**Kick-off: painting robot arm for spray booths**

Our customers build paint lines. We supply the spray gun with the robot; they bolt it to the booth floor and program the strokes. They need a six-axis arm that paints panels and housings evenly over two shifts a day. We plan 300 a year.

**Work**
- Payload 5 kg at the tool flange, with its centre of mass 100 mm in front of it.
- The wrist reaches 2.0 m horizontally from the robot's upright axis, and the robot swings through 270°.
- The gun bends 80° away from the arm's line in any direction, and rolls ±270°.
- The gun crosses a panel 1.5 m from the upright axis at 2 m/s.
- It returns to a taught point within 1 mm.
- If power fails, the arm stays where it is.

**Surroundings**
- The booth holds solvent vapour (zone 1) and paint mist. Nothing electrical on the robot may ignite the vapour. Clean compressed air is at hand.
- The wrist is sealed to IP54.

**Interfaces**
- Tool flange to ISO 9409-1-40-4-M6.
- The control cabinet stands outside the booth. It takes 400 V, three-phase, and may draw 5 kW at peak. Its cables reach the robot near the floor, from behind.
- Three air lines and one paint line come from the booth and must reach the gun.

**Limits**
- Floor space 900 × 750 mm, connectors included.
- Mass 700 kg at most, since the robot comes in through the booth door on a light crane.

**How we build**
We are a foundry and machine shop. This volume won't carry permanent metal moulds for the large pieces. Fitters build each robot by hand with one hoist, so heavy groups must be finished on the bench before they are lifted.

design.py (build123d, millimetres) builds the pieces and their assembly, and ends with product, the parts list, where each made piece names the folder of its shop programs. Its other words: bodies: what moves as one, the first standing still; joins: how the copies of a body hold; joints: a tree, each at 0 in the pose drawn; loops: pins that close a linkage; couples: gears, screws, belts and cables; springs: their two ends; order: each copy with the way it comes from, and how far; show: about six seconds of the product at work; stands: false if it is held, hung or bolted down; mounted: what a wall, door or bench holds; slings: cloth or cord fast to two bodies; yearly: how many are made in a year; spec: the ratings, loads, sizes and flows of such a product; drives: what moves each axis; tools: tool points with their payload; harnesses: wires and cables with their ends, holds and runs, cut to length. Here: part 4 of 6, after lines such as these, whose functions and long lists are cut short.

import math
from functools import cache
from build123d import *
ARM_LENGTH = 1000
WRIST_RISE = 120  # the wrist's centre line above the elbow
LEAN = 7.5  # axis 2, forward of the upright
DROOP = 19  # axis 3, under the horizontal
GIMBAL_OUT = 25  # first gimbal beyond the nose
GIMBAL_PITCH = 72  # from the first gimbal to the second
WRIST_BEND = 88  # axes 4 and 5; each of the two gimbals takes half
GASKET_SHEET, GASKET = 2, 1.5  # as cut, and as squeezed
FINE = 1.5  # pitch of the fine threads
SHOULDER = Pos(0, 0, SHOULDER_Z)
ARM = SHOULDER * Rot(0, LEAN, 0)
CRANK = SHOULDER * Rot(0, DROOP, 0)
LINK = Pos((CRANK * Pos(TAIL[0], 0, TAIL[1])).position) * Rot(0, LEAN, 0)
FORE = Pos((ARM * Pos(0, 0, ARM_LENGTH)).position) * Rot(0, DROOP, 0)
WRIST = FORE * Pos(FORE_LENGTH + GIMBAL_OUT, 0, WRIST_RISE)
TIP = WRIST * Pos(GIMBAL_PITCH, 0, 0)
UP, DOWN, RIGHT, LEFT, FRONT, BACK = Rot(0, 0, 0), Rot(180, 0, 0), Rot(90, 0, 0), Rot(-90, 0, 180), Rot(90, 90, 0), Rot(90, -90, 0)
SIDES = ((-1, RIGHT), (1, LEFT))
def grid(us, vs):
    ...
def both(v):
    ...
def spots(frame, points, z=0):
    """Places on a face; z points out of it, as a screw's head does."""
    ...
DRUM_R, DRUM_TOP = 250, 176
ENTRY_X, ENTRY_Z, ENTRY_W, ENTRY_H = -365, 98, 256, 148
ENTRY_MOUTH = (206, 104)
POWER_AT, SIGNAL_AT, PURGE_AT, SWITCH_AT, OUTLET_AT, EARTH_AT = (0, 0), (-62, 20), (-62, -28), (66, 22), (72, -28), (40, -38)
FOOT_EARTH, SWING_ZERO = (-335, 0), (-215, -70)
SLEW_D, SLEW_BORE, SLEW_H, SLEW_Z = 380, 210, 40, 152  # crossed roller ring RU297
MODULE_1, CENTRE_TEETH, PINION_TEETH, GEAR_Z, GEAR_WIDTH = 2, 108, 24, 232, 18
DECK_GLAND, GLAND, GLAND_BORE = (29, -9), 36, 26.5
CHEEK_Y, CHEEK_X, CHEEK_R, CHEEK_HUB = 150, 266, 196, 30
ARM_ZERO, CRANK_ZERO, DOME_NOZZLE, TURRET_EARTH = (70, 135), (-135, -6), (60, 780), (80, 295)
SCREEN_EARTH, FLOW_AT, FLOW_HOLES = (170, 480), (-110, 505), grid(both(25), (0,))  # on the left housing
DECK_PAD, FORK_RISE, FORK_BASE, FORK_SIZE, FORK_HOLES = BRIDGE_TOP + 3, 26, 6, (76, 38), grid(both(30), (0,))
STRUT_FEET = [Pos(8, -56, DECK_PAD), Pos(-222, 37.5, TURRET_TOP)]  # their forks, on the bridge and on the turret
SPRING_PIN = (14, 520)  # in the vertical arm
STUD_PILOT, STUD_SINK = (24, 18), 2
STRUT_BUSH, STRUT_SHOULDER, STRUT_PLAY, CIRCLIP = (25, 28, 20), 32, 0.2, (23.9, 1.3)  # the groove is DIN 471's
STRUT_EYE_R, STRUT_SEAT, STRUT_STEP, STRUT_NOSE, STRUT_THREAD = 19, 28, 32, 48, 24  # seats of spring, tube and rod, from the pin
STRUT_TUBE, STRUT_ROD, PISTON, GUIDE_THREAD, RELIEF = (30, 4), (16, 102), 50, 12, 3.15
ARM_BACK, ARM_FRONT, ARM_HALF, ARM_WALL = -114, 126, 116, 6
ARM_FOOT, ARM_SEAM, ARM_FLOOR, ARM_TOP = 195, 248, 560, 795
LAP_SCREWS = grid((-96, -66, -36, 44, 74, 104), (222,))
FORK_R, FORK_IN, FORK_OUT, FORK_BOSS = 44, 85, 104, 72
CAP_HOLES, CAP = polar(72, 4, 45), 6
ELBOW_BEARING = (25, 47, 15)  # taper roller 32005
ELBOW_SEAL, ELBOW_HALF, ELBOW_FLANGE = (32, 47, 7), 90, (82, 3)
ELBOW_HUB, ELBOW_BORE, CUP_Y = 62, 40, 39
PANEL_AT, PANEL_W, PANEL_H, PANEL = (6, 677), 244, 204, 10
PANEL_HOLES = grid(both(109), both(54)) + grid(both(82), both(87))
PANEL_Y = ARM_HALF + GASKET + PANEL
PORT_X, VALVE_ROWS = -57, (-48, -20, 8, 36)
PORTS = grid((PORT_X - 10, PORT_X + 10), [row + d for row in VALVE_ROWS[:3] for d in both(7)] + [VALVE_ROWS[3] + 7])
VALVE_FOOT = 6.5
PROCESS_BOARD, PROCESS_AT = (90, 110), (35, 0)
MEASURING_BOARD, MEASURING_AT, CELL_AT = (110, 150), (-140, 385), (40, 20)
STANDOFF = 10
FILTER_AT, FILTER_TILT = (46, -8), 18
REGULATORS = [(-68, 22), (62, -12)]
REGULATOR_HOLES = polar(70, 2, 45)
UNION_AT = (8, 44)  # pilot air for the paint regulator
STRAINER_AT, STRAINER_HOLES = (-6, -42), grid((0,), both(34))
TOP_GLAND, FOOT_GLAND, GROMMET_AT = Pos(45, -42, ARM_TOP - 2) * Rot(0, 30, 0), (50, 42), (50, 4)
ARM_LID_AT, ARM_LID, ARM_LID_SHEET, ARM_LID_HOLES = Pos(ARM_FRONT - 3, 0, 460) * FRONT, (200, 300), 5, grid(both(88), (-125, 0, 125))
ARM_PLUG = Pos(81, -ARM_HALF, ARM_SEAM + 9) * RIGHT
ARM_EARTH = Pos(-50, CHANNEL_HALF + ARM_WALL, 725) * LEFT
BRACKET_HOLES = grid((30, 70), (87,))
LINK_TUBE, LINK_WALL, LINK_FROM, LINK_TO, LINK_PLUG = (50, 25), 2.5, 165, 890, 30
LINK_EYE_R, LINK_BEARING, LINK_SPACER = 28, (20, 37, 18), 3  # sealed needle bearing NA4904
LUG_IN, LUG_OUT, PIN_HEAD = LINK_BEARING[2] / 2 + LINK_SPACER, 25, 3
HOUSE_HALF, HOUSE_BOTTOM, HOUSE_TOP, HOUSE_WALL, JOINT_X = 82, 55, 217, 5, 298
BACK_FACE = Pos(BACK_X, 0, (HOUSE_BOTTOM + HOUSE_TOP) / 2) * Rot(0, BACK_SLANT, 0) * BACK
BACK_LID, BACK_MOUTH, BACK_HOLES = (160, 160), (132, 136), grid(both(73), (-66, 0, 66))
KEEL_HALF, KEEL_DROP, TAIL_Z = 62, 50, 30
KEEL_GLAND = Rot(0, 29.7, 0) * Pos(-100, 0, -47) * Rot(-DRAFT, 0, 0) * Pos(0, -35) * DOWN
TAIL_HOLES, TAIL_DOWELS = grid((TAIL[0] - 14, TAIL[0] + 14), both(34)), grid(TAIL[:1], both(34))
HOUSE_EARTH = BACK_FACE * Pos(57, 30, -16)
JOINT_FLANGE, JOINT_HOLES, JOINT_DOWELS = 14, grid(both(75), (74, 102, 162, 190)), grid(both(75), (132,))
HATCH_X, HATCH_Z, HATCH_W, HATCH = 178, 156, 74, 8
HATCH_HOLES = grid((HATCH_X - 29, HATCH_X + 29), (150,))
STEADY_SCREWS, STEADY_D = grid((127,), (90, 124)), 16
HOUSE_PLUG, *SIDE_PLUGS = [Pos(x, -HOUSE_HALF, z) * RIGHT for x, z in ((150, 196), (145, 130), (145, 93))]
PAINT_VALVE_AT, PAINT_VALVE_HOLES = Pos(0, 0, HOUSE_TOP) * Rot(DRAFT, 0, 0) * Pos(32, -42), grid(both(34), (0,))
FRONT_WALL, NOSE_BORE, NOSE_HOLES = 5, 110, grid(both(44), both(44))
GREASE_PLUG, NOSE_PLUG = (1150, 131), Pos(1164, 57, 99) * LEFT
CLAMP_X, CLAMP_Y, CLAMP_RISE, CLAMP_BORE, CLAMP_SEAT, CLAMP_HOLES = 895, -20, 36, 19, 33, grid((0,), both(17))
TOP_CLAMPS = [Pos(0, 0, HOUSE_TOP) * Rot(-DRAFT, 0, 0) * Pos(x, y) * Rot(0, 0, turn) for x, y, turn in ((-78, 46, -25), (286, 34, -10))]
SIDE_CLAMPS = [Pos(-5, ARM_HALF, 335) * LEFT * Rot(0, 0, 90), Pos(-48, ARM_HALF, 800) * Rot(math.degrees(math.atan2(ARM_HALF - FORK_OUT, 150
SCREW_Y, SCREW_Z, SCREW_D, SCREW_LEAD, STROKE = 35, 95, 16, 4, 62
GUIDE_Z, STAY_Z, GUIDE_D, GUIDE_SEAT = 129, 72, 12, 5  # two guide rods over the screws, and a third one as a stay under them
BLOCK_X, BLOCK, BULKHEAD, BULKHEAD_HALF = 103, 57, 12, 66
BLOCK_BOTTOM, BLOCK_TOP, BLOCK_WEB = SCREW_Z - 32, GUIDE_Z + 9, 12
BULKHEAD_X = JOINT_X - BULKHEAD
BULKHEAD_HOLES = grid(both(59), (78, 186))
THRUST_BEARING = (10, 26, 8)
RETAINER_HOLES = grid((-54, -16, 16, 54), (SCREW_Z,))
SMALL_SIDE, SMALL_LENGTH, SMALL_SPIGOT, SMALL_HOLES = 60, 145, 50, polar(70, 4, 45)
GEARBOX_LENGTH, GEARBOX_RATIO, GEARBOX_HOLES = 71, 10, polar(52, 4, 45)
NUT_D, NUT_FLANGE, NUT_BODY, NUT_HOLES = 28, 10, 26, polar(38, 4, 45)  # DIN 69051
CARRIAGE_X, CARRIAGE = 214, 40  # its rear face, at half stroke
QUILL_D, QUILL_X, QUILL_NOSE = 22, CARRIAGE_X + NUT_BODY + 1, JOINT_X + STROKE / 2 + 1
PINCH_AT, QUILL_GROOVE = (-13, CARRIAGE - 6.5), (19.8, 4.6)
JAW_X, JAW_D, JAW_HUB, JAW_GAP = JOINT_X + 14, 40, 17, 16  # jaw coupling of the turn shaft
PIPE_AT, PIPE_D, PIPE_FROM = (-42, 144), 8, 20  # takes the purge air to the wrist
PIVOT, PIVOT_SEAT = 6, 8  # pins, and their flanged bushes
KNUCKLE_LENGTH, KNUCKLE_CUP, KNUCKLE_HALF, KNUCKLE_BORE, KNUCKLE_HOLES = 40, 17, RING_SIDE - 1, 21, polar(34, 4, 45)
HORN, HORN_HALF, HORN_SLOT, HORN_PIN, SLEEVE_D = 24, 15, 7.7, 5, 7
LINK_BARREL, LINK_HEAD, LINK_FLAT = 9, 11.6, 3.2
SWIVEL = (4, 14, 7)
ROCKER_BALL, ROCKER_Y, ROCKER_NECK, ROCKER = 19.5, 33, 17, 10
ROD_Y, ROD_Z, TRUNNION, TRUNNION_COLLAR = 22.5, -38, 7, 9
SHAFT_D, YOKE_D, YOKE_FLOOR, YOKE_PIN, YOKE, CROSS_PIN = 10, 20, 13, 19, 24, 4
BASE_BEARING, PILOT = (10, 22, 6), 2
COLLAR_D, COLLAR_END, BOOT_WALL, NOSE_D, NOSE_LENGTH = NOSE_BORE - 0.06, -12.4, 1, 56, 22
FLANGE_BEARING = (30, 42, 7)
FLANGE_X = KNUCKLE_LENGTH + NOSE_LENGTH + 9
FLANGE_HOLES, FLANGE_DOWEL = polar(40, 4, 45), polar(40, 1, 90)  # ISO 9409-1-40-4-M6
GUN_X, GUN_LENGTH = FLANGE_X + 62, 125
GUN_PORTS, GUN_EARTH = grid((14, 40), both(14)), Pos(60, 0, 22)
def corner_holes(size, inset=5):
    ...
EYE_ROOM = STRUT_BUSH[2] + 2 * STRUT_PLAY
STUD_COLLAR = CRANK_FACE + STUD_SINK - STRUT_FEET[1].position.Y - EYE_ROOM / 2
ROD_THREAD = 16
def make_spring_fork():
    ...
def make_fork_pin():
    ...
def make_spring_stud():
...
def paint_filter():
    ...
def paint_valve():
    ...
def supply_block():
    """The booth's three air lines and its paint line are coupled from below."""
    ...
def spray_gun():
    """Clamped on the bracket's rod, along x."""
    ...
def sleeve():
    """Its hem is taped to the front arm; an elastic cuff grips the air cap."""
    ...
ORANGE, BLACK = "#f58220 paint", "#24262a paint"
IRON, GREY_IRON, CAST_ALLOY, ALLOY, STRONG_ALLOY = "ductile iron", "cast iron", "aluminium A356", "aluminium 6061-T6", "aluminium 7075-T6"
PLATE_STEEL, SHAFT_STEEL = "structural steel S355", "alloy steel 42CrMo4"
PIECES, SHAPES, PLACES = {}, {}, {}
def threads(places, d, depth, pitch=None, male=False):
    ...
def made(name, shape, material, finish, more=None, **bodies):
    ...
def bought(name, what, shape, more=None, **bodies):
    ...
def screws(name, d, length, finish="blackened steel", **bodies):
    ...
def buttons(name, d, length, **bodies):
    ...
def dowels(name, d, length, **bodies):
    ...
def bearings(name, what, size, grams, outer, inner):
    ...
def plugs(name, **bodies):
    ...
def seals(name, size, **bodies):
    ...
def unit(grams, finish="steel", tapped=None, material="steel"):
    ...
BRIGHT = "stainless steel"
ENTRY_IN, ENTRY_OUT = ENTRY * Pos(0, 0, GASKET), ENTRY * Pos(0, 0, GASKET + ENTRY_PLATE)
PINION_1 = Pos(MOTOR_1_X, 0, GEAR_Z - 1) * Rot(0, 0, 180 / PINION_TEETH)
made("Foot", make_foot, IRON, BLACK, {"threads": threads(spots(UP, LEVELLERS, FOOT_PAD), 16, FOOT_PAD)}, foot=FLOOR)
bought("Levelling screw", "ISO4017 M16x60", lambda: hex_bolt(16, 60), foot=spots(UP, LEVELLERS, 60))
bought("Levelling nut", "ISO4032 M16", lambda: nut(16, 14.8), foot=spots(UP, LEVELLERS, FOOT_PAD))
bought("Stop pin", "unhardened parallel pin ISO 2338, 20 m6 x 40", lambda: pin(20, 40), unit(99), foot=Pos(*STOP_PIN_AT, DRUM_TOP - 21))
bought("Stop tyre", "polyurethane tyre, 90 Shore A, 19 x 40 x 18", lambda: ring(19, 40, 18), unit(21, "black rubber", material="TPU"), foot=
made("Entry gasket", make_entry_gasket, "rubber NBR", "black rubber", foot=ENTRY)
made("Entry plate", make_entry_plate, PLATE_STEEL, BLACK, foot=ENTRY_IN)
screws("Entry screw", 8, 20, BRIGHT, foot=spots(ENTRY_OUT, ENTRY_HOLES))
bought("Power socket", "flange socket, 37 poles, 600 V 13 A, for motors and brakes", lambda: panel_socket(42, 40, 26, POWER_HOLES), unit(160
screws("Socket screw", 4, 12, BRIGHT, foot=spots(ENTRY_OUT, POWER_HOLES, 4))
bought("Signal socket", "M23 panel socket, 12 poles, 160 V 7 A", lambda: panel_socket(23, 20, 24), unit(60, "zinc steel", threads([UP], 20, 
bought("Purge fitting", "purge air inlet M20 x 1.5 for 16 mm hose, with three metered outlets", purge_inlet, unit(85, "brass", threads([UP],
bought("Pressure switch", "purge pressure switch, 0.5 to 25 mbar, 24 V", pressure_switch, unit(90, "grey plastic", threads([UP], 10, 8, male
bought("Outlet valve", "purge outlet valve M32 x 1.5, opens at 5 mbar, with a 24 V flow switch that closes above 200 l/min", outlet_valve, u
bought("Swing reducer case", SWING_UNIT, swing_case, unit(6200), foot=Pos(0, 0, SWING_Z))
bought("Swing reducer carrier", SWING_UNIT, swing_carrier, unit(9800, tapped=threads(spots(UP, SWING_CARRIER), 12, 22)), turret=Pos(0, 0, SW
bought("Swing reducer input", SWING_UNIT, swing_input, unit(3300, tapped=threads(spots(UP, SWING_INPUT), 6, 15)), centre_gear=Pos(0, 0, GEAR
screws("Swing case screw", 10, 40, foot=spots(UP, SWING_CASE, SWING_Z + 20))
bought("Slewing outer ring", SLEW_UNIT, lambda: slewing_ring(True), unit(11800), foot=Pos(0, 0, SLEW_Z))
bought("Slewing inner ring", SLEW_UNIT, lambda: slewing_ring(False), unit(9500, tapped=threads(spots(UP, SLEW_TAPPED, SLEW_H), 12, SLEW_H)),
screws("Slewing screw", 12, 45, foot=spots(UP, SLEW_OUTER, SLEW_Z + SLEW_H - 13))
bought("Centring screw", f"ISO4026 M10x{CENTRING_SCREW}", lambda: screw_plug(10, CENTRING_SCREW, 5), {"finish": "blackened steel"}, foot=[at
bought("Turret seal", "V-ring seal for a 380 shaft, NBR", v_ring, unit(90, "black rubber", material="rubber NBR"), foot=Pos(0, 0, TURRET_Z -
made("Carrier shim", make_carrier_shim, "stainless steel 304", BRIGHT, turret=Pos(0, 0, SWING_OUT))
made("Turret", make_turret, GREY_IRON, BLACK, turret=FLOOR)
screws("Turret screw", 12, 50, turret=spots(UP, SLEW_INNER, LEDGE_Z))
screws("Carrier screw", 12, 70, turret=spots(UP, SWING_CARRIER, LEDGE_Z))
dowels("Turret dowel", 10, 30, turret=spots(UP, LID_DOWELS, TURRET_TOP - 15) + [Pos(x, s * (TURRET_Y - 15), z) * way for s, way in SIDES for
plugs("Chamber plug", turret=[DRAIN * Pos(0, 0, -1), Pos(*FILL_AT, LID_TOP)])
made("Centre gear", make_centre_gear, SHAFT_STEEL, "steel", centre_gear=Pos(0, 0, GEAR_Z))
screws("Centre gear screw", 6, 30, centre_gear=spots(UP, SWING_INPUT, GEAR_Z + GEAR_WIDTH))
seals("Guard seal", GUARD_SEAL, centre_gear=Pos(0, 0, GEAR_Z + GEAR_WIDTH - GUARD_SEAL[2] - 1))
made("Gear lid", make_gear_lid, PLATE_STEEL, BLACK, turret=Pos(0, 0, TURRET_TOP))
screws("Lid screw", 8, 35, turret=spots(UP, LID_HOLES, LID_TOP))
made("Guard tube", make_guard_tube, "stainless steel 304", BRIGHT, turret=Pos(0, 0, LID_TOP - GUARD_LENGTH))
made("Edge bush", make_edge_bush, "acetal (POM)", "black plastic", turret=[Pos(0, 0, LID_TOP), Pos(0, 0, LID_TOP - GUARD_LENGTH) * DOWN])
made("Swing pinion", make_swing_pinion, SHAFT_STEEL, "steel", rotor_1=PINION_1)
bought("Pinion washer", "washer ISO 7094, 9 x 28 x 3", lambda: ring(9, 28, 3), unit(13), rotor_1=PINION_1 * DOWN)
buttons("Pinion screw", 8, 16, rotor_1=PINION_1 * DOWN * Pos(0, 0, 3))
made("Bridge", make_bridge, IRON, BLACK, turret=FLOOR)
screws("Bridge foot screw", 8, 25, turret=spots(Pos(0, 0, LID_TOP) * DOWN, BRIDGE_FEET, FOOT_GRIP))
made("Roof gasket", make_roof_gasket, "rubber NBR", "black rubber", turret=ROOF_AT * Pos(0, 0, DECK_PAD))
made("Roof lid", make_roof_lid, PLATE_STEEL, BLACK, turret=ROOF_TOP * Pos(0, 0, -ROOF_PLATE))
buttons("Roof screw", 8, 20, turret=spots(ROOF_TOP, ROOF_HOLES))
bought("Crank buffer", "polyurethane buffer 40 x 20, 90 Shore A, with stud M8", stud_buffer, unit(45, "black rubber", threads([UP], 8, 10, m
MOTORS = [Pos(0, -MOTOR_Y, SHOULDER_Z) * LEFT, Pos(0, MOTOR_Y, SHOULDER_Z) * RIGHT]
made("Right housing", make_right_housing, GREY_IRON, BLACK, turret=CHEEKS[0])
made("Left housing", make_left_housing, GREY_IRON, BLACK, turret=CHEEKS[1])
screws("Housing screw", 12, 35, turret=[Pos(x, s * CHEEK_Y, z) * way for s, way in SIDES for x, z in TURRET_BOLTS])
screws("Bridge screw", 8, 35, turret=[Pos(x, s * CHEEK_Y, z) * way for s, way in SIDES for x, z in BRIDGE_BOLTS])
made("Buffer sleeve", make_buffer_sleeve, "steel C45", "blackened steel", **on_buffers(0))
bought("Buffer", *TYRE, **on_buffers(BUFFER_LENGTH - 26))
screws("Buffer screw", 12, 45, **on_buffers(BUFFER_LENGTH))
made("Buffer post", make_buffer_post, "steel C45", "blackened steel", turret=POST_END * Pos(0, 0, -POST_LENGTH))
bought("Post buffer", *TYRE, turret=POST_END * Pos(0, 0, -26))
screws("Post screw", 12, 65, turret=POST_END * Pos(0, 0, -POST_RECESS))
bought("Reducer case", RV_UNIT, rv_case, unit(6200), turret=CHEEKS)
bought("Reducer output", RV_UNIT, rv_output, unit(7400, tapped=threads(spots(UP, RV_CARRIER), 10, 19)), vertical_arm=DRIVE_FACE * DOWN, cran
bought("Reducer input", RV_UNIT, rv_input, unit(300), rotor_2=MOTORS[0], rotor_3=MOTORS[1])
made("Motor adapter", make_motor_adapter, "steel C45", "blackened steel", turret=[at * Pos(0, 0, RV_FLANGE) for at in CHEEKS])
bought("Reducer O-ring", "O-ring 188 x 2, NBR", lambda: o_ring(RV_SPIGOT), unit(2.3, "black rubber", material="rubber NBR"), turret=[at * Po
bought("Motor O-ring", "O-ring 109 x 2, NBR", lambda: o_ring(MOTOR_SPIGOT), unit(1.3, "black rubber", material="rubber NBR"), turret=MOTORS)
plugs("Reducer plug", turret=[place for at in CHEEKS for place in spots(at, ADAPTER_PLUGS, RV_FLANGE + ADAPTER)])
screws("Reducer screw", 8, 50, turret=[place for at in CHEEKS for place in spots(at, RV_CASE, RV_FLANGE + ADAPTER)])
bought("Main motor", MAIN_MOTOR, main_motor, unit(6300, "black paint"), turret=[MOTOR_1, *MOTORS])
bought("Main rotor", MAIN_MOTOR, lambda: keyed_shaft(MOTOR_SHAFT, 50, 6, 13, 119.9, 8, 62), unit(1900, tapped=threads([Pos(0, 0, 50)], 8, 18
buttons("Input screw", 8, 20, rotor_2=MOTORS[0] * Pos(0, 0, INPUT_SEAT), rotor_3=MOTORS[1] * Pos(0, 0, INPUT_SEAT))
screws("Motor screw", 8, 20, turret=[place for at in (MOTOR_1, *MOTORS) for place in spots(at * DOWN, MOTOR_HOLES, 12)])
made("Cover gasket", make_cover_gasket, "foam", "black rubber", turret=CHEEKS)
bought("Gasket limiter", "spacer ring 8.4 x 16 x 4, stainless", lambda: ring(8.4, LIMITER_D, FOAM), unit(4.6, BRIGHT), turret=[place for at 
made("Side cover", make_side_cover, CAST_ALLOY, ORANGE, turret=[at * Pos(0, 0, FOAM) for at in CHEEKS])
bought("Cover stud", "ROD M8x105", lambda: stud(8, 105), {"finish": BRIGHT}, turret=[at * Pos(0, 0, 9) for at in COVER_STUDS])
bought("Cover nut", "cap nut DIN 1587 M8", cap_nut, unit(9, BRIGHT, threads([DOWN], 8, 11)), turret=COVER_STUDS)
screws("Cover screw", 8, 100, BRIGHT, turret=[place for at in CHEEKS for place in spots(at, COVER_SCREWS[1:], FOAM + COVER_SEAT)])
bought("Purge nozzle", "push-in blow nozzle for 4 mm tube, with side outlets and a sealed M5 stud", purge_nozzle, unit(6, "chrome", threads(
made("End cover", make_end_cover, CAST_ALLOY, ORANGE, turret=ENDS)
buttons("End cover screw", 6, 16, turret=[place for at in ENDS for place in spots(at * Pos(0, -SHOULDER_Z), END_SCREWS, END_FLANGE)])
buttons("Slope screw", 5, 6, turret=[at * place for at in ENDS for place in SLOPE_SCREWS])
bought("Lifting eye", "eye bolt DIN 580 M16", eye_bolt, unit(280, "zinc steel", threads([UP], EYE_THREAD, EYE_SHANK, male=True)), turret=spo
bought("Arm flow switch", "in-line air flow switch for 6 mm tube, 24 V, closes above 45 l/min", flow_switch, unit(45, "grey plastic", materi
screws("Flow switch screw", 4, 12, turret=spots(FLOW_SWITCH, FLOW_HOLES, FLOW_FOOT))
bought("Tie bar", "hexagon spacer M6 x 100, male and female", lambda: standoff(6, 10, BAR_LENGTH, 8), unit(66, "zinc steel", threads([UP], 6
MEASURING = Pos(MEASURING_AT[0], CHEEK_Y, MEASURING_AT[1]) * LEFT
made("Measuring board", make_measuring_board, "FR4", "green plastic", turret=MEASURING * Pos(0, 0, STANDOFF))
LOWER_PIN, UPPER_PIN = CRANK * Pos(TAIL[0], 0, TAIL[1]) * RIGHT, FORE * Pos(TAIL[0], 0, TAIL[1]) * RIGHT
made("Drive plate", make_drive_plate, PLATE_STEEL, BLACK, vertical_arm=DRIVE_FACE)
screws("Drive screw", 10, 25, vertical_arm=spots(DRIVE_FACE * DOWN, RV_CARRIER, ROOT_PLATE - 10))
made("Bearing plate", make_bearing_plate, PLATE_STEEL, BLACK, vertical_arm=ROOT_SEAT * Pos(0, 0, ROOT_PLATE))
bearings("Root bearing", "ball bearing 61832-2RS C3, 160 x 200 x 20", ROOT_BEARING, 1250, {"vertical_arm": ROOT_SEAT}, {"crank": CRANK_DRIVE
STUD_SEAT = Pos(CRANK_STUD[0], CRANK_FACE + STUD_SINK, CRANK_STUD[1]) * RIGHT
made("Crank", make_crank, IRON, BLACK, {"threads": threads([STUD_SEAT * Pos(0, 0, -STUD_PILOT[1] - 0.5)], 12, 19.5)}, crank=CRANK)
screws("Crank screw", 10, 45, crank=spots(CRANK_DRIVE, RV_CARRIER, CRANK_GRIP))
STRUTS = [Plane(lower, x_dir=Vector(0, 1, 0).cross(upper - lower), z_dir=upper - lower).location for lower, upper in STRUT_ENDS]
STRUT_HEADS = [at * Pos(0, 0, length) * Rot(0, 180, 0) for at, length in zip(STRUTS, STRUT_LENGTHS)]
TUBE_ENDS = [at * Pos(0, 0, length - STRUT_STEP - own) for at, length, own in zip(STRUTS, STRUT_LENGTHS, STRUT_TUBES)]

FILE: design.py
FORK_PINS = [at * Pos(0, FORK_SIZE[1] / 2, FORK_RISE) * RIGHT for at in STRUT_FEET]
ARM_PIN = ARM * Pos(SPRING_PIN[0], -ARM_HALF, SPRING_PIN[1]) * LEFT


def on_struts(half, frames, place=UP):
    return {f"{name}_strut_{half}": at * place for name, at in zip(("arm", "crank"), frames)}


def on_eyes(place=UP):
    return {**on_struts("rod", STRUTS, place), **on_struts("tube", STRUT_HEADS, place)}


def past_relief(shoulder, d, length, pitch=None):
    """A male thread below a shoulder."""
    return threads([shoulder * Pos(0, 0, -RELIEF)], d, length - RELIEF, pitch, True)


made("Spring stud", make_spring_stud, SHAFT_STEEL, "blackened steel", {"threads": past_relief(Pos(0, 0, -STUD_PILOT[1]), 12, 17)}, crank=CRANK * STUD_SEAT)
made("Spring pin", make_spring_pin, SHAFT_STEEL, "blackened steel", vertical_arm=ARM_PIN)
made("Pin collar", make_pin_collar, "steel C45", "blackened steel", vertical_arm=ARM_PIN)
made("Spring fork", make_spring_fork, "steel C45", "blackened steel", turret=STRUT_FEET)
buttons("Fork screw", 8, 16, turret=[place for at in STRUT_FEET for place in spots(at, FORK_HOLES, FORK_BASE)])
dowels("Fork dowel", 10, 16, turret=[at * Pos(0, 0, -11) for at in STRUT_FEET])
made("Fork pin", make_fork_pin, SHAFT_STEEL, "blackened steel", turret=FORK_PINS)
bought("Strut circlip", "circlip DIN 471, 25 x 1.2", circlip, {**unit(1.9, "blackened steel", material="spring steel"), "flexible": True},
       turret=[at * Pos(0, 0, FORK_SIZE[1] + 0.2) for at in FORK_PINS], crank=CRANK * STUD_SEAT * Pos(0, 0, STUD_COLLAR + EYE_ROOM + 0.1))
made("Strut eye", make_strut_eye, "steel C45", "blackened steel",
     {"threads": past_relief(Pos(0, 0, STRUT_STEP) * DOWN, STRUT_THREAD, STRUT_NOSE - STRUT_STEP, FINE) + threads([Pos(0, 0, STRUT_NOSE)], 12, ROD_THREAD + 3)}, **on_eyes())
bought("Strut bush", "PTFE-lined wrapped bush 25 x 28 x 20", lambda: ring(STRUT_BUSH[0] + 0.04, *STRUT_BUSH[1:]), unit(19, "bronze", material="bronze"), **on_eyes(Pos(0, STRUT_BUSH[2] / 2, 0) * RIGHT))
made("Strut rod", make_strut_rod, "stainless steel 303", BRIGHT, {"threads": past_relief(UP, 12, ROD_THREAD) + past_relief(Pos(0, 0, STRUT_ROD[1]) * DOWN, 12, ROD_THREAD)}, **on_struts("rod", STRUTS, Pos(0, 0, STRUT_NOSE)))
made("Strut piston", make_strut_piston, "phosphor bronze", "bronze", {"threads": threads([DOWN], 12, ROD_THREAD + 3)}, **on_struts("rod", STRUTS, Pos(0, 0, STRUT_NOSE + STRUT_ROD[1])))
made("Strut guide", make_strut_guide, "phosphor bronze", "bronze", {"threads": past_relief(DOWN, STRUT_THREAD, GUIDE_THREAD, FINE)}, **on_struts("tube", TUBE_ENDS))
TUBE_THREADS = [{"threads": threads([DOWN, Pos(0, 0, length)], STRUT_THREAD, TUBE_THREAD, FINE)} for length in STRUT_TUBES]
made("Arm strut tube", make_arm_strut_tube, PLATE_STEEL, "blackened steel", TUBE_THREADS[0], arm_strut_tube=TUBE_ENDS[0])
made("Crank strut tube", make_crank_strut_tube, PLATE_STEEL, "blackened steel", TUBE_THREADS[1], crank_strut_tube=TUBE_ENDS[1])
made("Arm spring", make_arm_spring, "spring steel", "blackened steel", vertical_arm=STRUTS[0] * Pos(0, 0, STRUT_SEAT))
made("Crank spring", make_crank_spring, "spring steel", "blackened steel", turret=STRUTS[1] * Pos(0, 0, STRUT_SEAT))
made("Link tube", make_link_tube, PLATE_STEEL, BLACK, link=LINK * Pos(0, 0, LINK_FROM))
made("Lower eye", make_lower_eye, PLATE_STEEL, BLACK, link=LINK * RIGHT)
made("Upper eye", make_upper_eye, PLATE_STEEL, BLACK, link=LINK * Pos(0, 0, ARM_LENGTH) * RIGHT * Rot(0, 0, 180))
LINK_SEATS = [at * Pos(0, 0, -LINK_BEARING[2] / 2) for at in (LOWER_PIN, UPPER_PIN)]
bearings("Link bearing", "needle roller bearing NA4904-2RS, 20 x 37 x 18, static rating 22 kN", LINK_BEARING, 80, {"link": LINK_SEATS}, {"crank": LINK_SEATS[0], "horizontal_arm": LINK_SEATS[1]})
made("Link pin", make_link_pin, SHAFT_STEEL, "zinc steel", crank=LOWER_PIN * Pos(0, 0, LUG_IN), horizontal_arm=UPPER_PIN * Pos(0, 0, LUG_OUT))
made("Link spacer", make_link_spacer, "phosphor bronze", "bronze", **{body: [at * way * Pos(0, 0, LINK_BEARING[2] / 2) for way in (UP, DOWN)] for body, at in (("crank", LOWER_PIN), ("horizontal_arm", UPPER_PIN))})
screws("Link screw", 10, 70, BRIGHT, crank=LOWER_PIN * Pos(0, 0, LUG_IN + PIN_HEAD), horizontal_arm=UPPER_PIN * Pos(0, 0, LUG_OUT + PIN_HEAD))
bought("Link washer", "heavy washer DIN 6340, 10.5 x 28 x 4", lambda: ring(10.5, 28, 4), unit(17), horizontal_arm=UPPER_PIN * DOWN * Pos(0, 0, LUG_OUT))
bought("Link nut", "ISO7040 M10", lambda: lock_nut(10, 8.4, 11.4), horizontal_arm=UPPER_PIN * DOWN * Pos(0, 0, LUG_OUT + 4))

# vertical arm
AIR_PLATE, PAINT_PLATE = PLATES = [ARM * Pos(PANEL_AT[0], s * PANEL_Y, PANEL_AT[1]) * way for s, way in SIDES]
ELBOWS = [ARM * Pos(0, s * FORK_OUT, ARM_LENGTH) * way for s, way in SIDES]
PROCESS = AIR_PLATE * Pos(*PROCESS_AT, -PANEL) * Rot(0, 180, 0)
VALVES = [AIR_PLATE * Pos(PORT_X, row, -PANEL - GASKET) * Rot(0, 180, 0) for row in VALVE_ROWS]
FITTINGS, PILOT_FITTINGS = spots(AIR_PLATE, PORTS[6::7]), [PAINT_PLATE * Pos(*UNION_AT, -PANEL) * DOWN, PAINT_PLATE * Pos(*UNION_AT)]
FILTER = AIR_PLATE * Pos(*FILTER_AT) * Rot(0, 0, FILTER_TILT)
GLANDS = {"deck": Pos(*DECK_GLAND, DECK_PAD), "floor": ARM * Pos(*FOOT_GLAND, ARM_FLOOR) * DOWN, "top": ARM * TOP_GLAND}
KEEL_ENTRY = FORE * KEEL_GLAND
made("Vertical arm", make_vertical_arm, CAST_ALLOY, BLACK, vertical_arm=ARM)
screws("Lap screw", 10, 20, "zinc steel", vertical_arm=[ARM * Pos(x, s * (ARM_HALF - 7.5), z) * way for s, way in SIDES for x, z in LAP_SCREWS])
made("Arm lid", make_arm_lid, "aluminium 5052-H32", BLACK, vertical_arm=ARM * ARM_LID_AT)
buttons("Arm lid screw", 5, 12, vertical_arm=spots(ARM * ARM_LID_AT, ARM_LID_HOLES, ARM_LID_SHEET))
buttons("Arm plug", 6, 10, vertical_arm=ARM * ARM_PLUG)
made("Gland bracket", make_gland_bracket, ALLOY, "aluminium", vertical_arm=ARM * Pos(0, 0, ARM_FOOT - 5))
screws("Bracket screw", 5, 12, vertical_arm=[ARM * Pos(x, y, ARM_FOOT - 5) * DOWN for x, y in BRACKET_HOLES])
bought("Gland", "split gland M36 x 1.5, IP66, with slit rubber inserts for ready-made cables and hoses", gland, unit(45, "black plastic", threads([UP], GLAND, 12, 1.5, True), "PA6"),
       turret=GLANDS["deck"], vertical_arm=[GLANDS["floor"], GLANDS["top"]])
bought("Angled gland", "split 90 degree gland M36 x 1.5 with a swivel thread, IP66, with slit rubber inserts for ready-made cables and hoses", angled_gland,
       unit(65, "black plastic", threads([UP], GLAND, 12, 1.5, True), "PA6"), horizontal_arm=KEEL_ENTRY)
bought("Gland nut", "split lock nut for a gland, M36 x 1.5", lambda: nut(GLAND, 6), unit(6, "black plastic", threads([DOWN], GLAND, 6, 1.5), "PA6"), vertical_arm=ARM * Pos(*FOOT_GLAND, ARM_FLOOR + ARM_WALL))
GROMMET = ARM * Pos(*GROMMET_AT, ARM_FOOT - 5) * DOWN
bought("Grommet", "split strain relief grommet for a 40 mm hole, EPDM", grommet, unit(12, "black rubber", material="rubber EPDM"), vertical_arm=GROMMET)
made("Plate gasket", make_plate_gasket, "rubber NBR", "black rubber", vertical_arm=[at * Pos(0, 0, -PANEL - GASKET) for at in PLATES])
made("Air plate", make_air_plate, ALLOY, BLACK, vertical_arm=AIR_PLATE)
made("Paint plate", make_paint_plate, ALLOY, "aluminium", vertical_arm=PAINT_PLATE)
buttons("Plate screw", 8, 25, vertical_arm=[place for at in PLATES for place in spots(at, PANEL_HOLES)])
made("Valve gasket", make_valve_gasket, "rubber NBR", "black rubber", vertical_arm=AIR_PLATE * Pos(0, 0, -PANEL - GASKET_SHEET))
bought("Transducer", "electro-pneumatic transducer, 4 to 20 mA, 0 to 6 bar", lambda: air_valve(60), unit(180, "aluminium", material="aluminium"), vertical_arm=VALVES[:3])
bought("Trigger valve", "3/2 solenoid valve, 24 V 2 W", lambda: air_valve(52), unit(110, "grey plastic", material="aluminium"), vertical_arm=VALVES[3])
screws("Valve screw", 3, 12, vertical_arm=[place for at in VALVES for place in spots(at, grid(both(23), (0,)), VALVE_FOOT)])
bought("Air fitting", "push-in fitting M5 for 6 mm tube", lambda: fitting(5, 10, 16, 6, 5), unit(6, "chrome", threads([UP], 5, 5, male=True), "brass"), vertical_arm=FITTINGS)
bought("Pilot fitting", "push-in fitting M5 for 4 mm tube", lambda: fitting(5, 8, 16, 4, 4), unit(4, "chrome", threads([UP], 5, 4, male=True), "brass"), vertical_arm=PILOT_FITTINGS)
bought("Silencer", "sintered exhaust silencer M5", lambda: port_cap(5, 8, 10, 5), unit(3, "chrome", threads([UP], 5, 5, male=True), "brass"), vertical_arm=spots(AIR_PLATE, PORTS[:6]))
bought("Port plug", "blanking plug M5 with sealing ring", lambda: port_cap(5, 8, 5, 5), unit(2, "chrome", threads([UP], 5, 5, male=True), "brass"), vertical_arm=spots(AIR_PLATE, PORTS[7:13]))
bought("Air filter", "in-line air filter with foot, for 6 mm tube", air_filter, unit(25, "#3f8fe0 plastic", material="PA6"), vertical_arm=FILTER)
screws("Filter screw", 4, 10, vertical_arm=FILTER * Pos(17, 0, 3))
made("Process board", make_process_board, "FR4", "green plastic", vertical_arm=PROCESS * Pos(0, 0, STANDOFF))
bought("Standoff", "hexagon spacer M3 x 10, male and female", lambda: standoff(3, 5.5, STANDOFF, 5), unit(2, "brass", threads([UP], 3, 5, male=True) + threads([Pos(0, 0, STANDOFF)], 3, 7), "brass"),
       turret=spots(MEASURING, corner_holes(MEASURING_BOARD)), vertical_arm=spots(PROCESS, corner_holes(PROCESS_BOARD)))
screws("Board screw", 3, 6, BRIGHT, turret=spots(MEASURING, corner_holes(MEASURING_BOARD), STANDOFF + 1.6), vertical_arm=spots(PROCESS, corner_holes(PROCESS_BOARD), STANDOFF + 1.6))
bought("Air regulator", "air-piloted regulator G1/4, for fan or atomising air", regulator, unit(420, "#3c9c8c paint", material="aluminium"), vertical_arm=spots(PAINT_PLATE, REGULATORS))
screws("Regulator screw", 5, 35, BRIGHT, vertical_arm=[place for at in spots(PAINT_PLATE, REGULATORS) for place in spots(at, REGULATOR_HOLES, 28)])
bought("Paint filter", "paint filter G1/4 with foot, stainless", paint_filter, unit(450, BRIGHT), vertical_arm=PAINT_PLATE * Pos(*STRAINER_AT))
screws("Paint filter screw", 5, 16, BRIGHT, vertical_arm=spots(PAINT_PLATE * Pos(*STRAINER_AT), STRAINER_HOLES, 8))
ELBOW_SEATS, ELBOW_ENDS = ([at * Pos(0, 0, y - FORK_OUT) for at in ELBOWS] for y in (CUP_Y, ELBOW_HALF))
seals("Elbow seal", ELBOW_SEAL, horizontal_arm=[at * Pos(0, 0, KEEL_HALF - FORK_OUT) * DOWN for at in ELBOWS])
bearings("Elbow bearing", "taper roller bearing 32005, 25 x 47 x 15", ELBOW_BEARING, 115, {"horizontal_arm": ELBOW_SEATS}, {"vertical_arm": ELBOW_SEATS})
made("Elbow spacer", make_elbow_spacer, SHAFT_STEEL, "steel", vertical_arm=ELBOWS[0] * Pos(0, 0, -FORK_OUT))
made("Elbow bush", make_elbow_bush, SHAFT_STEEL, "zinc steel", vertical_arm=ELBOWS)
made("Elbow shaft", make_elbow_shaft, SHAFT_STEEL, "steel", vertical_arm=ELBOW_ENDS[1])
bought("Elbow washer", "shaft end washer, 10.5 x 32 x 5", lambda: ring(10.5, ELBOW_SEAL[0], 5), unit(28), vertical_arm=ELBOW_ENDS[0])
screws("Elbow screw", 10, 25, vertical_arm=ELBOW_ENDS[0] * Pos(0, 0, 5))
made("Elbow cap", make_elbow_cap, ALLOY, BLACK, vertical_arm=ELBOWS)
buttons("Cap screw", 5, 16, vertical_arm=[place for at in ELBOWS for place in spots(at, CAP_HOLES, CAP)])

# horizontal arm
def across(x):
    return FORE * Pos(x, 0, 0) * FRONT


PAINT_VALVE = FORE * PAINT_VALVE_AT

CLAMPS = [ARM * at for at in SIDE_CLAMPS] + [FORE * at for at in (*TOP_CLAMPS, on_top(CLAMP_X))]
CLAMP_SCREWS = [place for at in CLAMPS for place in spots(at, CLAMP_HOLES, CLAMP_SEAT)]
made("Rear housing", make_rear_housing, CAST_ALLOY, ORANGE, horizontal_arm=FORE)
made("Tail fork", make_tail_fork, "steel C45", "blackened steel", horizontal_arm=FORE)
screws("Tail screw", 8, 20, horizontal_arm=[FORE * Pos(x, y, TAIL_Z - 8) * DOWN for x, y in TAIL_HOLES])
dowels("Tail dowel", 10, 20, horizontal_arm=spots(FORE, TAIL_DOWELS, TAIL_Z - 8))
made("Back gasket", make_back_gasket, "rubber NBR", "black rubber", horizontal_arm=FORE * BACK_FACE)
made("Back lid", make_back_lid, "aluminium 5052-H32", ORANGE, horizontal_arm=FORE * BACK_FACE * Pos(0, 0, GASKET))
buttons("Back screw", 5, 16, horizontal_arm=spots(FORE * BACK_FACE, BACK_HOLES, GASKET + 4))
made("Hatch", make_hatch, ALLOY, ORANGE, horizontal_arm=FORE * Pos(HATCH_X, HOUSE_HALF, HATCH_Z) * LEFT)
screws("Hatch screw", 5, 12, BRIGHT, horizontal_arm=[FORE * Pos(x, HOUSE_HALF + 3, z) * LEFT for x, z in HATCH_HOLES])
# Each sleeve is turned in until it touches the motor block; the screw through its hexagon has 1 of room all round.
STEADIES = [FORE * Pos(x, HOUSE_HALF, z) * LEFT for x, z in STEADY_SCREWS]
bought("Steady sleeve", "hollow lock screw M16 x 1.5 x 16, with a through hexagon of 10", steady_sleeve, unit(12, tapped=threads([UP], STEADY_D, HOUSE_HALF - BULKHEAD_HALF, FINE, True)), horizontal_arm=STEADIES)
buttons("Steady screw", 8, 25, horizontal_arm=STEADIES)
plugs("Housing plug", horizontal_arm=FORE * HOUSE_PLUG)
bought("Side plug", "ISO4026 M6x5", lambda: screw_plug(6, 5, 3), {"finish": BRIGHT}, horizontal_arm=[FORE * at for at in SIDE_PLUGS])
made("Front arm", make_front_arm, CAST_ALLOY, ORANGE, horizontal_arm=FORE)
screws("Joint screw", 6, 25, BRIGHT, horizontal_arm=spots(across(JOINT_X + JOINT_FLANGE), JOINT_HOLES))
dowels("Joint dowel", 5, 20, horizontal_arm=spots(across(JOINT_X - 8), JOINT_DOWELS))
buttons("Grease plug", 8, 8, horizontal_arm=[FORE * at for at in GREASE_PLUGS])
bought("Nose plug", "ISO4026 M6x5", lambda: screw_plug(6, 5, 3), {"finish": "blackened steel"}, horizontal_arm=FORE * NOSE_PLUG)
bought("Paint regulator", "air-piloted paint regulator and valve block, stainless", paint_valve, unit(900, BRIGHT), horizontal_arm=PAINT_VALVE)
buttons("Paint regulator screw", 6, 16, horizontal_arm=spots(PAINT_VALVE, PAINT_VALVE_HOLES, 6))
bought("Supply block", "four-way hose coupling block, two ways for 8 mm hose and two for 6 mm", supply_block, unit(210, "aluminium", material="aluminium"), vertical_arm=CLAMPS[0])
made("Hose clamp", make_hose_clamp, "acetal (POM)", "black plastic", vertical_arm=CLAMPS[1], horizontal_arm=CLAMPS[2:])
screws("Clamp screw", 4, 40, BRIGHT, vertical_arm=CLAMP_SCREWS[:4], horizontal_arm=CLAMP_SCREWS[4:])

# wrist drives
SMALL_MOTOR = "AC servo motor 60, 400 V 400 W, 1.27 N m, 3000 rpm (5000 at most), with resolver and 24 V brake"
GEARBOX_UNIT, SCREW_UNIT, JAW_UNIT = "planetary gearbox PLE60, 10:1", "ball screw 16 x 4 with preloaded flange nut, 9.5 kN, ends machined", "backlash-free plug-in jaw coupling, size 19, 40 x 50, 21 N m"
BLOCK_FRONT, BULKHEAD_FRONT = across(BLOCK_X + BLOCK), across(JOINT_X)
GEARBOX = across(BULKHEAD_X) * GEARBOX_AT
WRIST_MOTORS = [*spots(across(BLOCK_X), SCREW_AXES), GEARBOX * Pos(0, 0, -GEARBOX_LENGTH)]
SCREWS = spots(BLOCK_FRONT, SCREW_AXES)
CARRIAGES = spots(across(CARRIAGE_X), SCREW_AXES)
WHEEL = BULKHEAD_FRONT * Pos(0, WRIST_RISE) * Rot(0, 0, 90)
PINION_6 = BULKHEAD_FRONT * GEARBOX_AT * Pos(0, 0, 1) * Rot(0, 0, 90)
SHAFT_END = across(SHAFT_FROM) * Pos(0, WRIST_RISE)
JAW_HUBS = [WHEEL * Pos(0, 0, JAW_X - JOINT_X), SHAFT_END * DOWN]


def on_screws(*zs):
    return {f"{side}_screw": [at * Pos(0, 0, z) for z in zs] for side, at in zip(("right", "left"), SCREWS)}


def on_carriages(*places):
    return {f"{side}_carriage": [at * place for place in places] for side, at in zip(("right", "left"), CARRIAGES)}


made("Motor block", make_motor_block, ALLOY, "aluminium", horizontal_arm=across(BLOCK_X))
made("Bearing retainer", make_bearing_retainer, "stainless steel 304", BRIGHT, horizontal_arm=BLOCK_FRONT)
screws("Retainer screw", 4, 10, horizontal_arm=spots(BLOCK_FRONT, RETAINER_HOLES, 3))
made("Bulkhead", make_bulkhead, ALLOY, "aluminium", horizontal_arm=across(BULKHEAD_X))
screws("Bulkhead screw", 5, 20, horizontal_arm=[at * DOWN for at in spots(across(BULKHEAD_X), BULKHEAD_HOLES)])
made("Guide rod", make_guide_rod, "stainless steel 303", BRIGHT, horizontal_arm=spots(BLOCK_FRONT, GUIDES, -GUIDE_SEAT))
screws("Guide screw", 6, 20, horizontal_arm=[at * DOWN for at in spots(BLOCK_FRONT, GUIDES, -BLOCK_WEB)] + spots(BULKHEAD_FRONT, GUIDES))
bought("Wrist motor", SMALL_MOTOR, small_motor, unit(1350, "black paint"), horizontal_arm=WRIST_MOTORS)
bought("Wrist rotor", SMALL_MOTOR, lambda: keyed_shaft(11, 22, 0, 3, SMALL_LENGTH - 30.1, 0, 30), unit(450), right_screw=WRIST_MOTORS[0], left_screw=WRIST_MOTORS[1], rotor_6=WRIST_MOTORS[2])
screws("Wrist motor screw", 5, 16, horizontal_arm=[place for at in WRIST_MOTORS for place in spots(at * DOWN, SMALL_HOLES, 7)])
bought("Coupling", "bellows coupling with set screws, 11 and 8, 25 x 26", coupling, unit(30, "aluminium", threads(COUPLING_HOLES, 4, 8.5)), **on_screws(9 - BLOCK))
bought("Coupling screw", "ISO4026 M4x6", lambda: stud(4, 6), **{body: [at * hole * Pos(0, 0, d / 2 - 6.5) for hole, d in zip(COUPLING_HOLES, (11, 8))] for body, (at,) in on_screws(9 - BLOCK).items()})
THRUST_SEATS = (-2 * THRUST_BEARING[2], -THRUST_BEARING[2])
bought("Ball screw", SCREW_UNIT, ball_screw, unit(180, tapped=threads([Pos(0, 0, THRUST_SEATS[0])], 10, 6, 1, True)), **on_screws(0))
bought("Screw nut", "ISO4035 M10x1", lambda: nut(10, 5), **on_screws(THRUST_SEATS[0] - 5))
bearings("Thrust bearing", "angular contact bearing 7000A, 10 x 26 x 8", THRUST_BEARING, 19, {"horizontal_arm": [at * Pos(0, 0, z) for at in SCREWS for z in THRUST_SEATS]}, on_screws(*THRUST_SEATS))
bought("Ball nut", SCREW_UNIT, ball_nut, unit(170), **on_carriages(UP))
made("Right carriage", make_right_carriage, STRONG_ALLOY, "aluminium", right_carriage=CARRIAGES[0])
made("Left carriage", make_left_carriage, STRONG_ALLOY, "aluminium", left_carriage=CARRIAGES[1])
screws("Nut screw", 5, 20, **on_carriages(*spots(DOWN, NUT_HOLES, NUT_FLANGE)))
screws("Pinch screw", 6, 30, right_carriage=CARRIAGES[0] * Pos(-11, *PINCH_AT) * BACK, left_carriage=CARRIAGES[1] * Pos(11, *PINCH_AT) * FRONT)
bought("Guide bush", "PTFE-lined wrapped bush 12 x 14 x 20", lambda: ring(GUIDE_D + 0.06, GUIDE_D + 2, 20), unit(6, "bronze", material="bronze"), **on_carriages(Pos(0, GUIDE_Z - SCREW_Z, CARRIAGE - 20)))
made("Quill", make_quill, SHAFT_STEEL, "steel", **on_carriages(Pos(0, 0, QUILL_X - CARRIAGE_X)))
bought("Quill bush", "PTFE-lined wrapped bush 22 x 25 x 12", lambda: ring(QUILL_D + 0.06, QUILL_D + 3, BULKHEAD), unit(10, "bronze", material="bronze"), horizontal_arm=spots(across(BULKHEAD_X), SCREW_AXES))
bought("Gearbox", GEARBOX_UNIT, gearbox, unit(700, "blackened steel", threads(spots(UP, GEARBOX_HOLES) + spots(Pos(0, 0, -GEARBOX_LENGTH) * DOWN, SMALL_HOLES), 5, 12)), horizontal_arm=GEARBOX)
bought("Gearbox shaft", GEARBOX_UNIT, lambda: keyed_shaft(14, 34.5, 5, 13, 48.5, 5), unit(200, tapped=threads([Pos(0, 0, 34.5)], 5, 18)), turn_pinion=GEARBOX * Rot(0, 0, 90))
bought("Gearbox input", GEARBOX_UNIT, lambda: ring(11, 20, 17), unit(28), rotor_6=WRIST_MOTORS[2] * Pos(0, 0, 5))
screws("Gearbox screw", 5, 16, horizontal_arm=spots(BULKHEAD_FRONT * GEARBOX_AT, GEARBOX_HOLES, -5.5))
made("Turn pinion", make_turn_pinion, SHAFT_STEEL, "steel", turn_pinion=PINION_6)
bought("Turn pinion washer", "washer ISO 7094, 5.5 x 18 x 2", lambda: ring(5.5, 18, 2), unit(4), turn_pinion=PINION_6 * Pos(0, 0, 22))
screws("Turn pinion screw", 5, 12, turn_pinion=PINION_6 * Pos(0, 0, 24))
made("Turn wheel", make_turn_wheel, SHAFT_STEEL, "steel", turn_shaft=WHEEL)
WHEEL_SEATS = [WHEEL * Pos(0, 0, z) for z in (-10, -5)]
bearings("Wheel bearing", "angular contact bearing 71800, 10 x 19 x 5", (10, 19, 5), 5, {"horizontal_arm": WHEEL_SEATS}, {"turn_shaft": WHEEL_SEATS})
bought("Wheel washer", "ISO7089 M6", lambda: ring(6.4, 12, 1.6), turn_shaft=WHEEL_SEATS[0] * DOWN)
buttons("Wheel screw", 6, 10, turn_shaft=WHEEL_SEATS[0] * DOWN * Pos(0, 0, 1.6))
bought("Jaw hub", JAW_UNIT, jaw_hub, unit(60, "aluminium", material="aluminium"), turn_shaft=JAW_HUBS)
bought("Jaw spider", JAW_UNIT, jaw_spider, unit(8, "red plastic", material="TPU"), turn_shaft=JAW_HUBS[0] * Pos(0, 0, JAW_HUB))
dowels("Hub pin", CROSS_PIN, 36, turn_shaft=[at * Pos(-18, 0, JAW_HUB / 2) * FRONT for at in JAW_HUBS])
made("Shaft stub", make_shaft_stub, PLATE_STEEL, "zinc steel", turn_shaft=SHAFT_END)
made("Turn tube", make_turn_tube, PLATE_STEEL, "zinc steel", turn_shaft=SHAFT_END * Pos(0, 0, STUB))
made("Spindle", make_spindle, PLATE_STEEL, "zinc steel", turn_shaft=WRIST * BACK * Pos(0, 0, SHAFT_SHOULDER))
PIPE_END = across(PIPE_FROM) * Pos(*PIPE_AT)
made("Purge pipe", make_purge_pipe, ALLOY, "aluminium", horizontal_arm=PIPE_END)
bought("Pipe union", "union for 8 mm tube, with a swaged ring on the pipe and a push-in end for the hose", pipe_union, unit(22, "brass", material="brass"), horizontal_arm=PIPE_END * Pos(0, 0, -2))

# push rods: x runs along each toward its barrel
ROD_RISE = -math.degrees(math.atan2((ROD_FRONT[0] - ROD_REAR[0]).Z, (ROD_FRONT[0] - ROD_REAR[0]).X))
BARRELS = [FORE * Pos(front) * Rot(0, ROD_RISE, 0) for front in ROD_FRONT]
RODS = [at * Rot(0, 0, math.degrees(math.asin((front - rear).Y / ROD_SPAN))) for at, front, rear in zip(BARRELS, ROD_FRONT, ROD_REAR)]
ROD_UNIT = "axial ball joint, preloaded, 5 kN, socket M10 and stud M6"


def on_rods(*places):
    return {f"{side}_rod": [at * place for place in places] for side, at in zip(("right", "left"), RODS)}


made("Push rod", make_push_rod, PLATE_STEEL, "zinc steel", **on_rods(Pos(-CLEVIS - 3, 0, 0) * BACK))
made("Rod clevis", make_rod_clevis, SHAFT_STEEL, "blackened steel", {"threads": threads([Pos(-CLEVIS, 0, 0) * BACK], 6, 13)}, **on_rods(UP))
bought("Rod stud", "ROD M6x25", lambda: stud(6, 25), **on_rods(Pos(11 - CLEVIS, 0, 0) * FRONT))
bought("Rod nut", "ISO4035 M6", lambda: nut(6, 3), **on_rods(Pos(-CLEVIS, 0, 0) * BACK, Pos(-CLEVIS - 3 - ROD_LENGTH, 0, 0) * BACK))
bought("Rod end", ROD_UNIT, rod_end, unit(30, tapped=threads([UP], 10, 12, male=True)), **on_carriages(Pos(0, 0, QUILL_NOSE - CARRIAGE_X)))
bought("Rod end ball", ROD_UNIT, ball_stud, unit(14, tapped=threads([Pos(0, 0, ROD_END)], 6, 22, male=True)), **on_rods(Pos(-ROD_SPAN, 0, 0) * FRONT))
made("Rod barrel", make_rod_barrel, "phosphor bronze", "bronze", right_barrel=BARRELS[0], left_barrel=BARRELS[1])

# wrist
KNUCKLES = [WRIST * FRONT, TIP * Rot(0, 180, 0) * FRONT]
MIDDLE_AT = WRIST * Pos(GIMBAL_PITCH / 2, 0, 0)
HORNS = [WRIST * Pos(0, 0, HORN), TIP * Rot(0, 180, 0) * Pos(0, 0, HORN)]
LINKS = [at * Rot(0, LINK_SLOPE, 0) for at in HORNS]
BALLS = [MIDDLE_AT * way * Pos(0, 0, ROCKER_BALL) for way in (UP, DOWN)]
NOSE, FLANGE = TIP * Pos(KNUCKLE_LENGTH, 0, 0) * FRONT, TIP * Pos(FLANGE_X, 0, 0) * FRONT
YOKES = {"turn_shaft": [WRIST * BACK], "middle_shaft": [WRIST * FRONT * Rot(0, 0, 90), TIP * BACK * Rot(0, 0, 90)], "flange": [TIP * FRONT]}
GUN = TIP * Pos(GUN_X, 0, 0)
JOINT_UNIT, SWIVEL_UNIT = "universal joint DIN 808 with sealed needle bearings, 10 x 20 x 48", "spherical plain bearing GEG4C, 4 x 14 x 7, PTFE-lined and preloaded"


def on_horns(*places):
    return {body: [at * place for place in places] for body, at in zip(("horizontal_arm", "wrist_end"), (WRIST * Pos(0, 0, HORN), TIP * Pos(0, 0, -HORN)))}


made("Wrist base", make_wrist_base, STRONG_ALLOY, "aluminium", horizontal_arm=WRIST * FRONT)
screws("Base screw", 5, 12, BRIGHT, horizontal_arm=spots(WRIST * FRONT, NOSE_HOLES, 3 - GIMBAL_OUT))
SPINDLE_SEAT = KNUCKLES[0] * Pos(0, 0, -SHAFT_SHOULDER)
bearings("Spindle bearing", "ball bearing 61900-2RS, 10 x 22 x 6", BASE_BEARING, 10, {"horizontal_arm": SPINDLE_SEAT}, {"turn_shaft": SPINDLE_SEAT})
made("Knuckle", make_knuckle, SHAFT_STEEL, "blackened steel", horizontal_arm=KNUCKLES[0], wrist_end=KNUCKLES[1])
screws("Knuckle screw", 4, 12, horizontal_arm=spots(KNUCKLES[0] * DOWN, KNUCKLE_HOLES, KNUCKLE_LENGTH + BASE_FLOOR))
screws("Nose screw", 4, 8, wrist_end=spots(NOSE, KNUCKLE_HOLES, 3))
made("First ring", make_first_ring, SHAFT_STEEL, "steel", first_ring=WRIST)
made("Third ring", make_third_ring, SHAFT_STEEL, "steel", third_ring=TIP * Rot(0, 0, 180))
made("Middle ring", make_middle_ring, SHAFT_STEEL, "blackened steel", middle_ring=WRIST)
PITCH_PIVOTS = [[at * way * Pos(0, 0, KNUCKLE_HALF) for _, way in SIDES] for at in (WRIST, TIP)]
ROCKER_AXIS = MIDDLE_AT * Pos(0, ROCKER_Y, 0)
dowels("Pitch pin", PIVOT, 14, **{body: [at * Pos(0, 0, -7) for at in pivots] for body, pivots in zip(("first_ring", "third_ring"), PITCH_PIVOTS)})
dowels("Yaw pin", PIVOT, 12, **{body: [WRIST * at * Pos(0, 0, -6.8) for at in pivots] for body, pivots in (("first_ring", YAW_PIVOTS[:2]), ("third_ring", YAW_PIVOTS[2:]))})
bought("Wrist bush", "PTFE-lined flanged bush 6 x 8 x 7, sorted by bore", flanged_bush, unit(1.3, "bronze", material="bronze"), horizontal_arm=PITCH_PIVOTS[0], wrist_end=PITCH_PIVOTS[1],
       middle_ring=[WRIST * at * DOWN for at in YAW_PIVOTS] + [ROCKER_AXIS * way * Pos(0, 0, ROCKER_NECK + 1) * DOWN for way in (UP, DOWN)])
bought("Trunnion washer", "washer ISO 7093, 3.2 x 9 x 0.8", lambda: ring(3.2, TRUNNION_COLLAR, 0.8), unit(0.4), middle_ring=[WRIST * at for at in TRUNNIONS])
screws("Trunnion screw", 3, 6, middle_ring=[WRIST * at * Pos(0, 0, 0.8) for at in TRUNNIONS])
made("Rocker", make_rocker, SHAFT_STEEL, "blackened steel", rocker=MIDDLE_AT * FRONT)
dowels("Rocker pin", PIVOT, 50, rocker=ROCKER_AXIS * Pos(0, 0, -25))
made("Wrist link", make_wrist_link, SHAFT_STEEL, "blackened steel", first_link=LINKS[0], second_link=LINKS[1])
made("Link barrel", make_link_barrel, "phosphor bronze", "bronze", first_barrel=LINKS[0], second_barrel=LINKS[1])
made("Pin sleeve", make_pin_sleeve, SHAFT_STEEL, "steel", **on_horns(*[way * Pos(0, 0, LINK_FLAT) for _, way in SIDES]))
dowels("Horn pin", HORN_PIN, 28, **on_horns(Pos(0, 14, 0) * RIGHT))
bought("Swivel race", SWIVEL_UNIT, lambda: swivel_race(SWIVEL[1], 10, 4), unit(3), first_link=LINKS[0] * Pos(LINK_SPAN, 0, 0), second_link=LINKS[1] * Pos(LINK_SPAN, 0, 0))
bought("Swivel ball", SWIVEL_UNIT, lambda: swivel_ball(10, SWIVEL[0], SWIVEL[2]), unit(2), rocker=BALLS)
dowels("Swivel pin", SWIVEL[0], 14, rocker=[at * Pos(0, 0, -7.5) for at in BALLS])
bought("Joint yoke", JOINT_UNIT, joint_yoke, unit(30), **YOKES)
bought("Joint cross", JOINT_UNIT, joint_cross, unit(8), first_cross=WRIST * FRONT, second_cross=TIP * FRONT)
dowels("Yoke pin", CROSS_PIN, 18, **{body: [at * Pos(-9, 0, YOKE_PIN) * FRONT for at in places] for body, places in YOKES.items()})
made("Middle shaft", make_middle_shaft, SHAFT_STEEL, "steel", middle_shaft=YOKES["middle_shaft"][0])
made("Wrist nose", make_wrist_nose, STRONG_ALLOY, "aluminium", wrist_end=NOSE)
FLANGE_SEATS = [NOSE * Pos(0, 0, NOSE_LENGTH - k * FLANGE_BEARING[2]) for k in (2, 1)]
bearings("Flange bearing", "ball bearing 61806-2RS, 30 x 42 x 7", FLANGE_BEARING, 25, {"wrist_end": FLANGE_SEATS}, {"flange": FLANGE_SEATS})
made("Tool flange", make_tool_flange, "stainless steel 303", BRIGHT, flange=FLANGE)
made("Boot", make_boot, "rubber EPDM", "black rubber", horizontal_arm=WRIST * FRONT)
bought("Boot clip", "stepless band clip 110 x 7", lambda: ring(COLLAR_D + 2 * BOOT_WALL, COLLAR_D + 2 * BOOT_WALL + 1.2, 7), unit(12, BRIGHT), horizontal_arm=WRIST * Pos(BOOT_FROM + 0.5, 0, 0) * FRONT)
bought("Cuff clip", "stepped band clip, 60 and 56 x 10", cuff_clip, unit(8, BRIGHT), wrist_end=NOSE * Pos(0, 0, NOSE_LENGTH))
made("Gun bracket", make_gun_bracket, STRONG_ALLOY, "aluminium", flange=FLANGE)
screws("Gun screw", 6, 14, BRIGHT, flange=spots(FLANGE, FLANGE_HOLES, 7))
dowels("Gun dowel", 6, 12, flange=spots(FLANGE, FLANGE_DOWEL, -6))
bought("Spray gun", "automatic air spray gun, with clamp for a 12 mm rod", spray_gun, unit(650, "aluminium", threads([GUN_EARTH], 6, 11), "aluminium"), flange=GUN)
bought("Wrist sleeve", "disposable wrist sleeve of coated fabric, with adhesive hem and elastic cuff", sleeve, unit(40, "#2f7fd6 plastic", material="fabric"), horizontal_arm=FORE)

# earth screws; the one on top of the foot is for the booth's bonding lead
EARTHS = {"foot": [ENTRY_IN * Pos(*EARTH_AT) * DOWN, Pos(*FOOT_EARTH, ENTRY_Z + ENTRY_MOUTH[1] / 2) * DOWN, Pos(*FOOT_EARTH, DRUM_TOP)], "turret": [Pos(x, CHEEK_Y, z) * LEFT for x, z in (TURRET_EARTH, SCREEN_EARTH)],
          "vertical_arm": [ARM * ARM_EARTH], "horizontal_arm": [FORE * HOUSE_EARTH], "flange": [GUN * GUN_EARTH]}
bought("Earth lock washer", "serrated lock washer DIN 6798, 6.4 x 11 x 0.7", lambda: ring(6.4, 11, 0.7), unit(0.4, BRIGHT), **EARTHS)
screws("Earth screw", 6, 10, BRIGHT, **{body: [at * Pos(0, 0, 0.7) for at in seats] for body, seats in EARTHS.items()})


# ================================================================ how it moves
BODIES = {"foot": []}

for piece_name, copies in PLACES.items():
    for number, (body_name, _) in enumerate(copies, 1):
        BODIES.setdefault(body_name, []).append(f"{piece_name}-{number}")


def hinge(name, on, moves, frame, axis=(0, 0, 1), **more):
    return {"name": name, "type": "hinge", "on": on, "moves": moves, "at": frame.position, "axis": way_of(frame, *axis), **more}


ACROSS, ALONG = (0, 1, 0), (1, 0, 0)
HALF_BEND = list(both(WRIST_BEND / 2))
JOINTS = [
    hinge("axis 1", "foot", "turret", Pos(0, 0, SLEW_Z + SLEW_H / 2), range=[-150, 150]),
    # The controller also keeps the elbow (axis 3 less axis 2) between -73 and 64 degrees, inside its buffers, so axes 2 and 3 don't reach all their ends at once
    hinge("axis 2", "turret", "vertical arm", SHOULDER, ACROSS, range=[-70 - LEAN, 75 - LEAN], after={"axis 3": 2 - DROOP}),
    hinge("axis 3", "turret", "crank", SHOULDER, ACROSS, range=[-35 - DROOP, 60 - DROOP]),
    hinge("elbow", "vertical arm", "horizontal arm", FORE, ACROSS),
    hinge("link pin", "crank", "link", LOWER_PIN),
    *[joint for name, at in zip(("arm strut", "crank strut"), STRUTS) for joint in (
        hinge(f"{name} fork", "turret", f"{name} rod", at, ACROSS),
        {**hinge(name, f"{name} rod", f"{name} tube", at * Pos(0, 0, STRUT_NOSE + STRUT_ROD[1])), "type": "slide"})],
    # The wrist's range is a cone of 88 degrees: the controller keeps each gimbal within 44 of straight, for axes 4 and 5 together. They are counted at the first gimbal
    hinge("axis 4", "horizontal arm", "first ring", WRIST, ACROSS, range=HALF_BEND),
    hinge("axis 5", "first ring", "middle ring", WRIST, range=HALF_BEND),
    hinge("axis 5, second half", "middle ring", "third ring", TIP),
    hinge("axis 4, second half", "third ring", "wrist end", TIP, ACROSS),
    hinge("axis 6", "wrist end", "flange", FLANGE, range=[-320, 320]),
    hinge("centre gear", "turret", "centre gear", Pos(0, 0, GEAR_Z)),
    hinge("rotor 1", "turret", "rotor 1", PINION_1),
    hinge("rotor 2", "turret", "rotor 2", MOTORS[0]),
    hinge("rotor 3", "turret", "rotor 3", MOTORS[1], (0, 0, -1)),
    hinge("rocker", "middle ring", "rocker", ROCKER_AXIS),
    *[joint for nth, on, at in zip(("first", "second"), ("horizontal arm", "wrist end"), LINKS) for joint in (
        hinge(f"{nth} barrel", on, f"{nth} barrel", at, ACROSS),
        hinge(f"{nth} link", f"{nth} barrel", f"{nth} link", at))],
    *[joint for side, at, screw, carriage in zip(("right", "left"), BARRELS, SCREWS, CARRIAGES) for joint in (
        hinge(f"{side} barrel", "middle ring", f"{side} barrel", at, ACROSS),
        hinge(f"{side} rod", f"{side} barrel", f"{side} rod", at),
        hinge(f"{side} screw", "horizontal arm", f"{side} screw", screw),
        {**hinge(f"{side} carriage", "horizontal arm", f"{side} carriage", carriage), "type": "slide"})],
    hinge("second cross", "flange", "second cross", TIP, ACROSS),
    hinge("middle shaft", "second cross", "middle shaft", TIP),
    hinge("first cross", "middle shaft", "first cross", WRIST),
    hinge("turn shaft", "first cross", "turn shaft", WRIST, ACROSS),
    hinge("turn pinion", "horizontal arm", "turn pinion", PINION_6),
    hinge("rotor 6", "horizontal arm", "rotor 6", WRIST_MOTORS[2]),
]
LOOPS = [
    {"between": ["link", "horizontal arm"], "at": UPPER_PIN.position, "axis": ACROSS},
    *[{"between": pair, "at": at.position, "axis": ACROSS} for pair, at in zip((["arm strut tube", "vertical arm"], ["crank strut tube", "crank"]), STRUT_HEADS)],
    *[{"between": [f"{nth} link", "rocker"], "at": at.position, "axis": way_of(at, z=1), "type": "ball"} for nth, at in zip(("first", "second"), BALLS)],
    *[{"between": [f"{side} rod", f"{side} carriage"], "at": point(FORE, *rear), "axis": way_of(FORE, z=1), "type": "ball"} for side, rear in zip(("right", "left"), ROD_REAR)],
    *[{"between": ["turn shaft", "horizontal arm"], "at": point(SPINDLE_SEAT, z=z), "axis": way_of(SPINDLE_SEAT, z=1)} for z in (0, BASE_BEARING[2])],
]
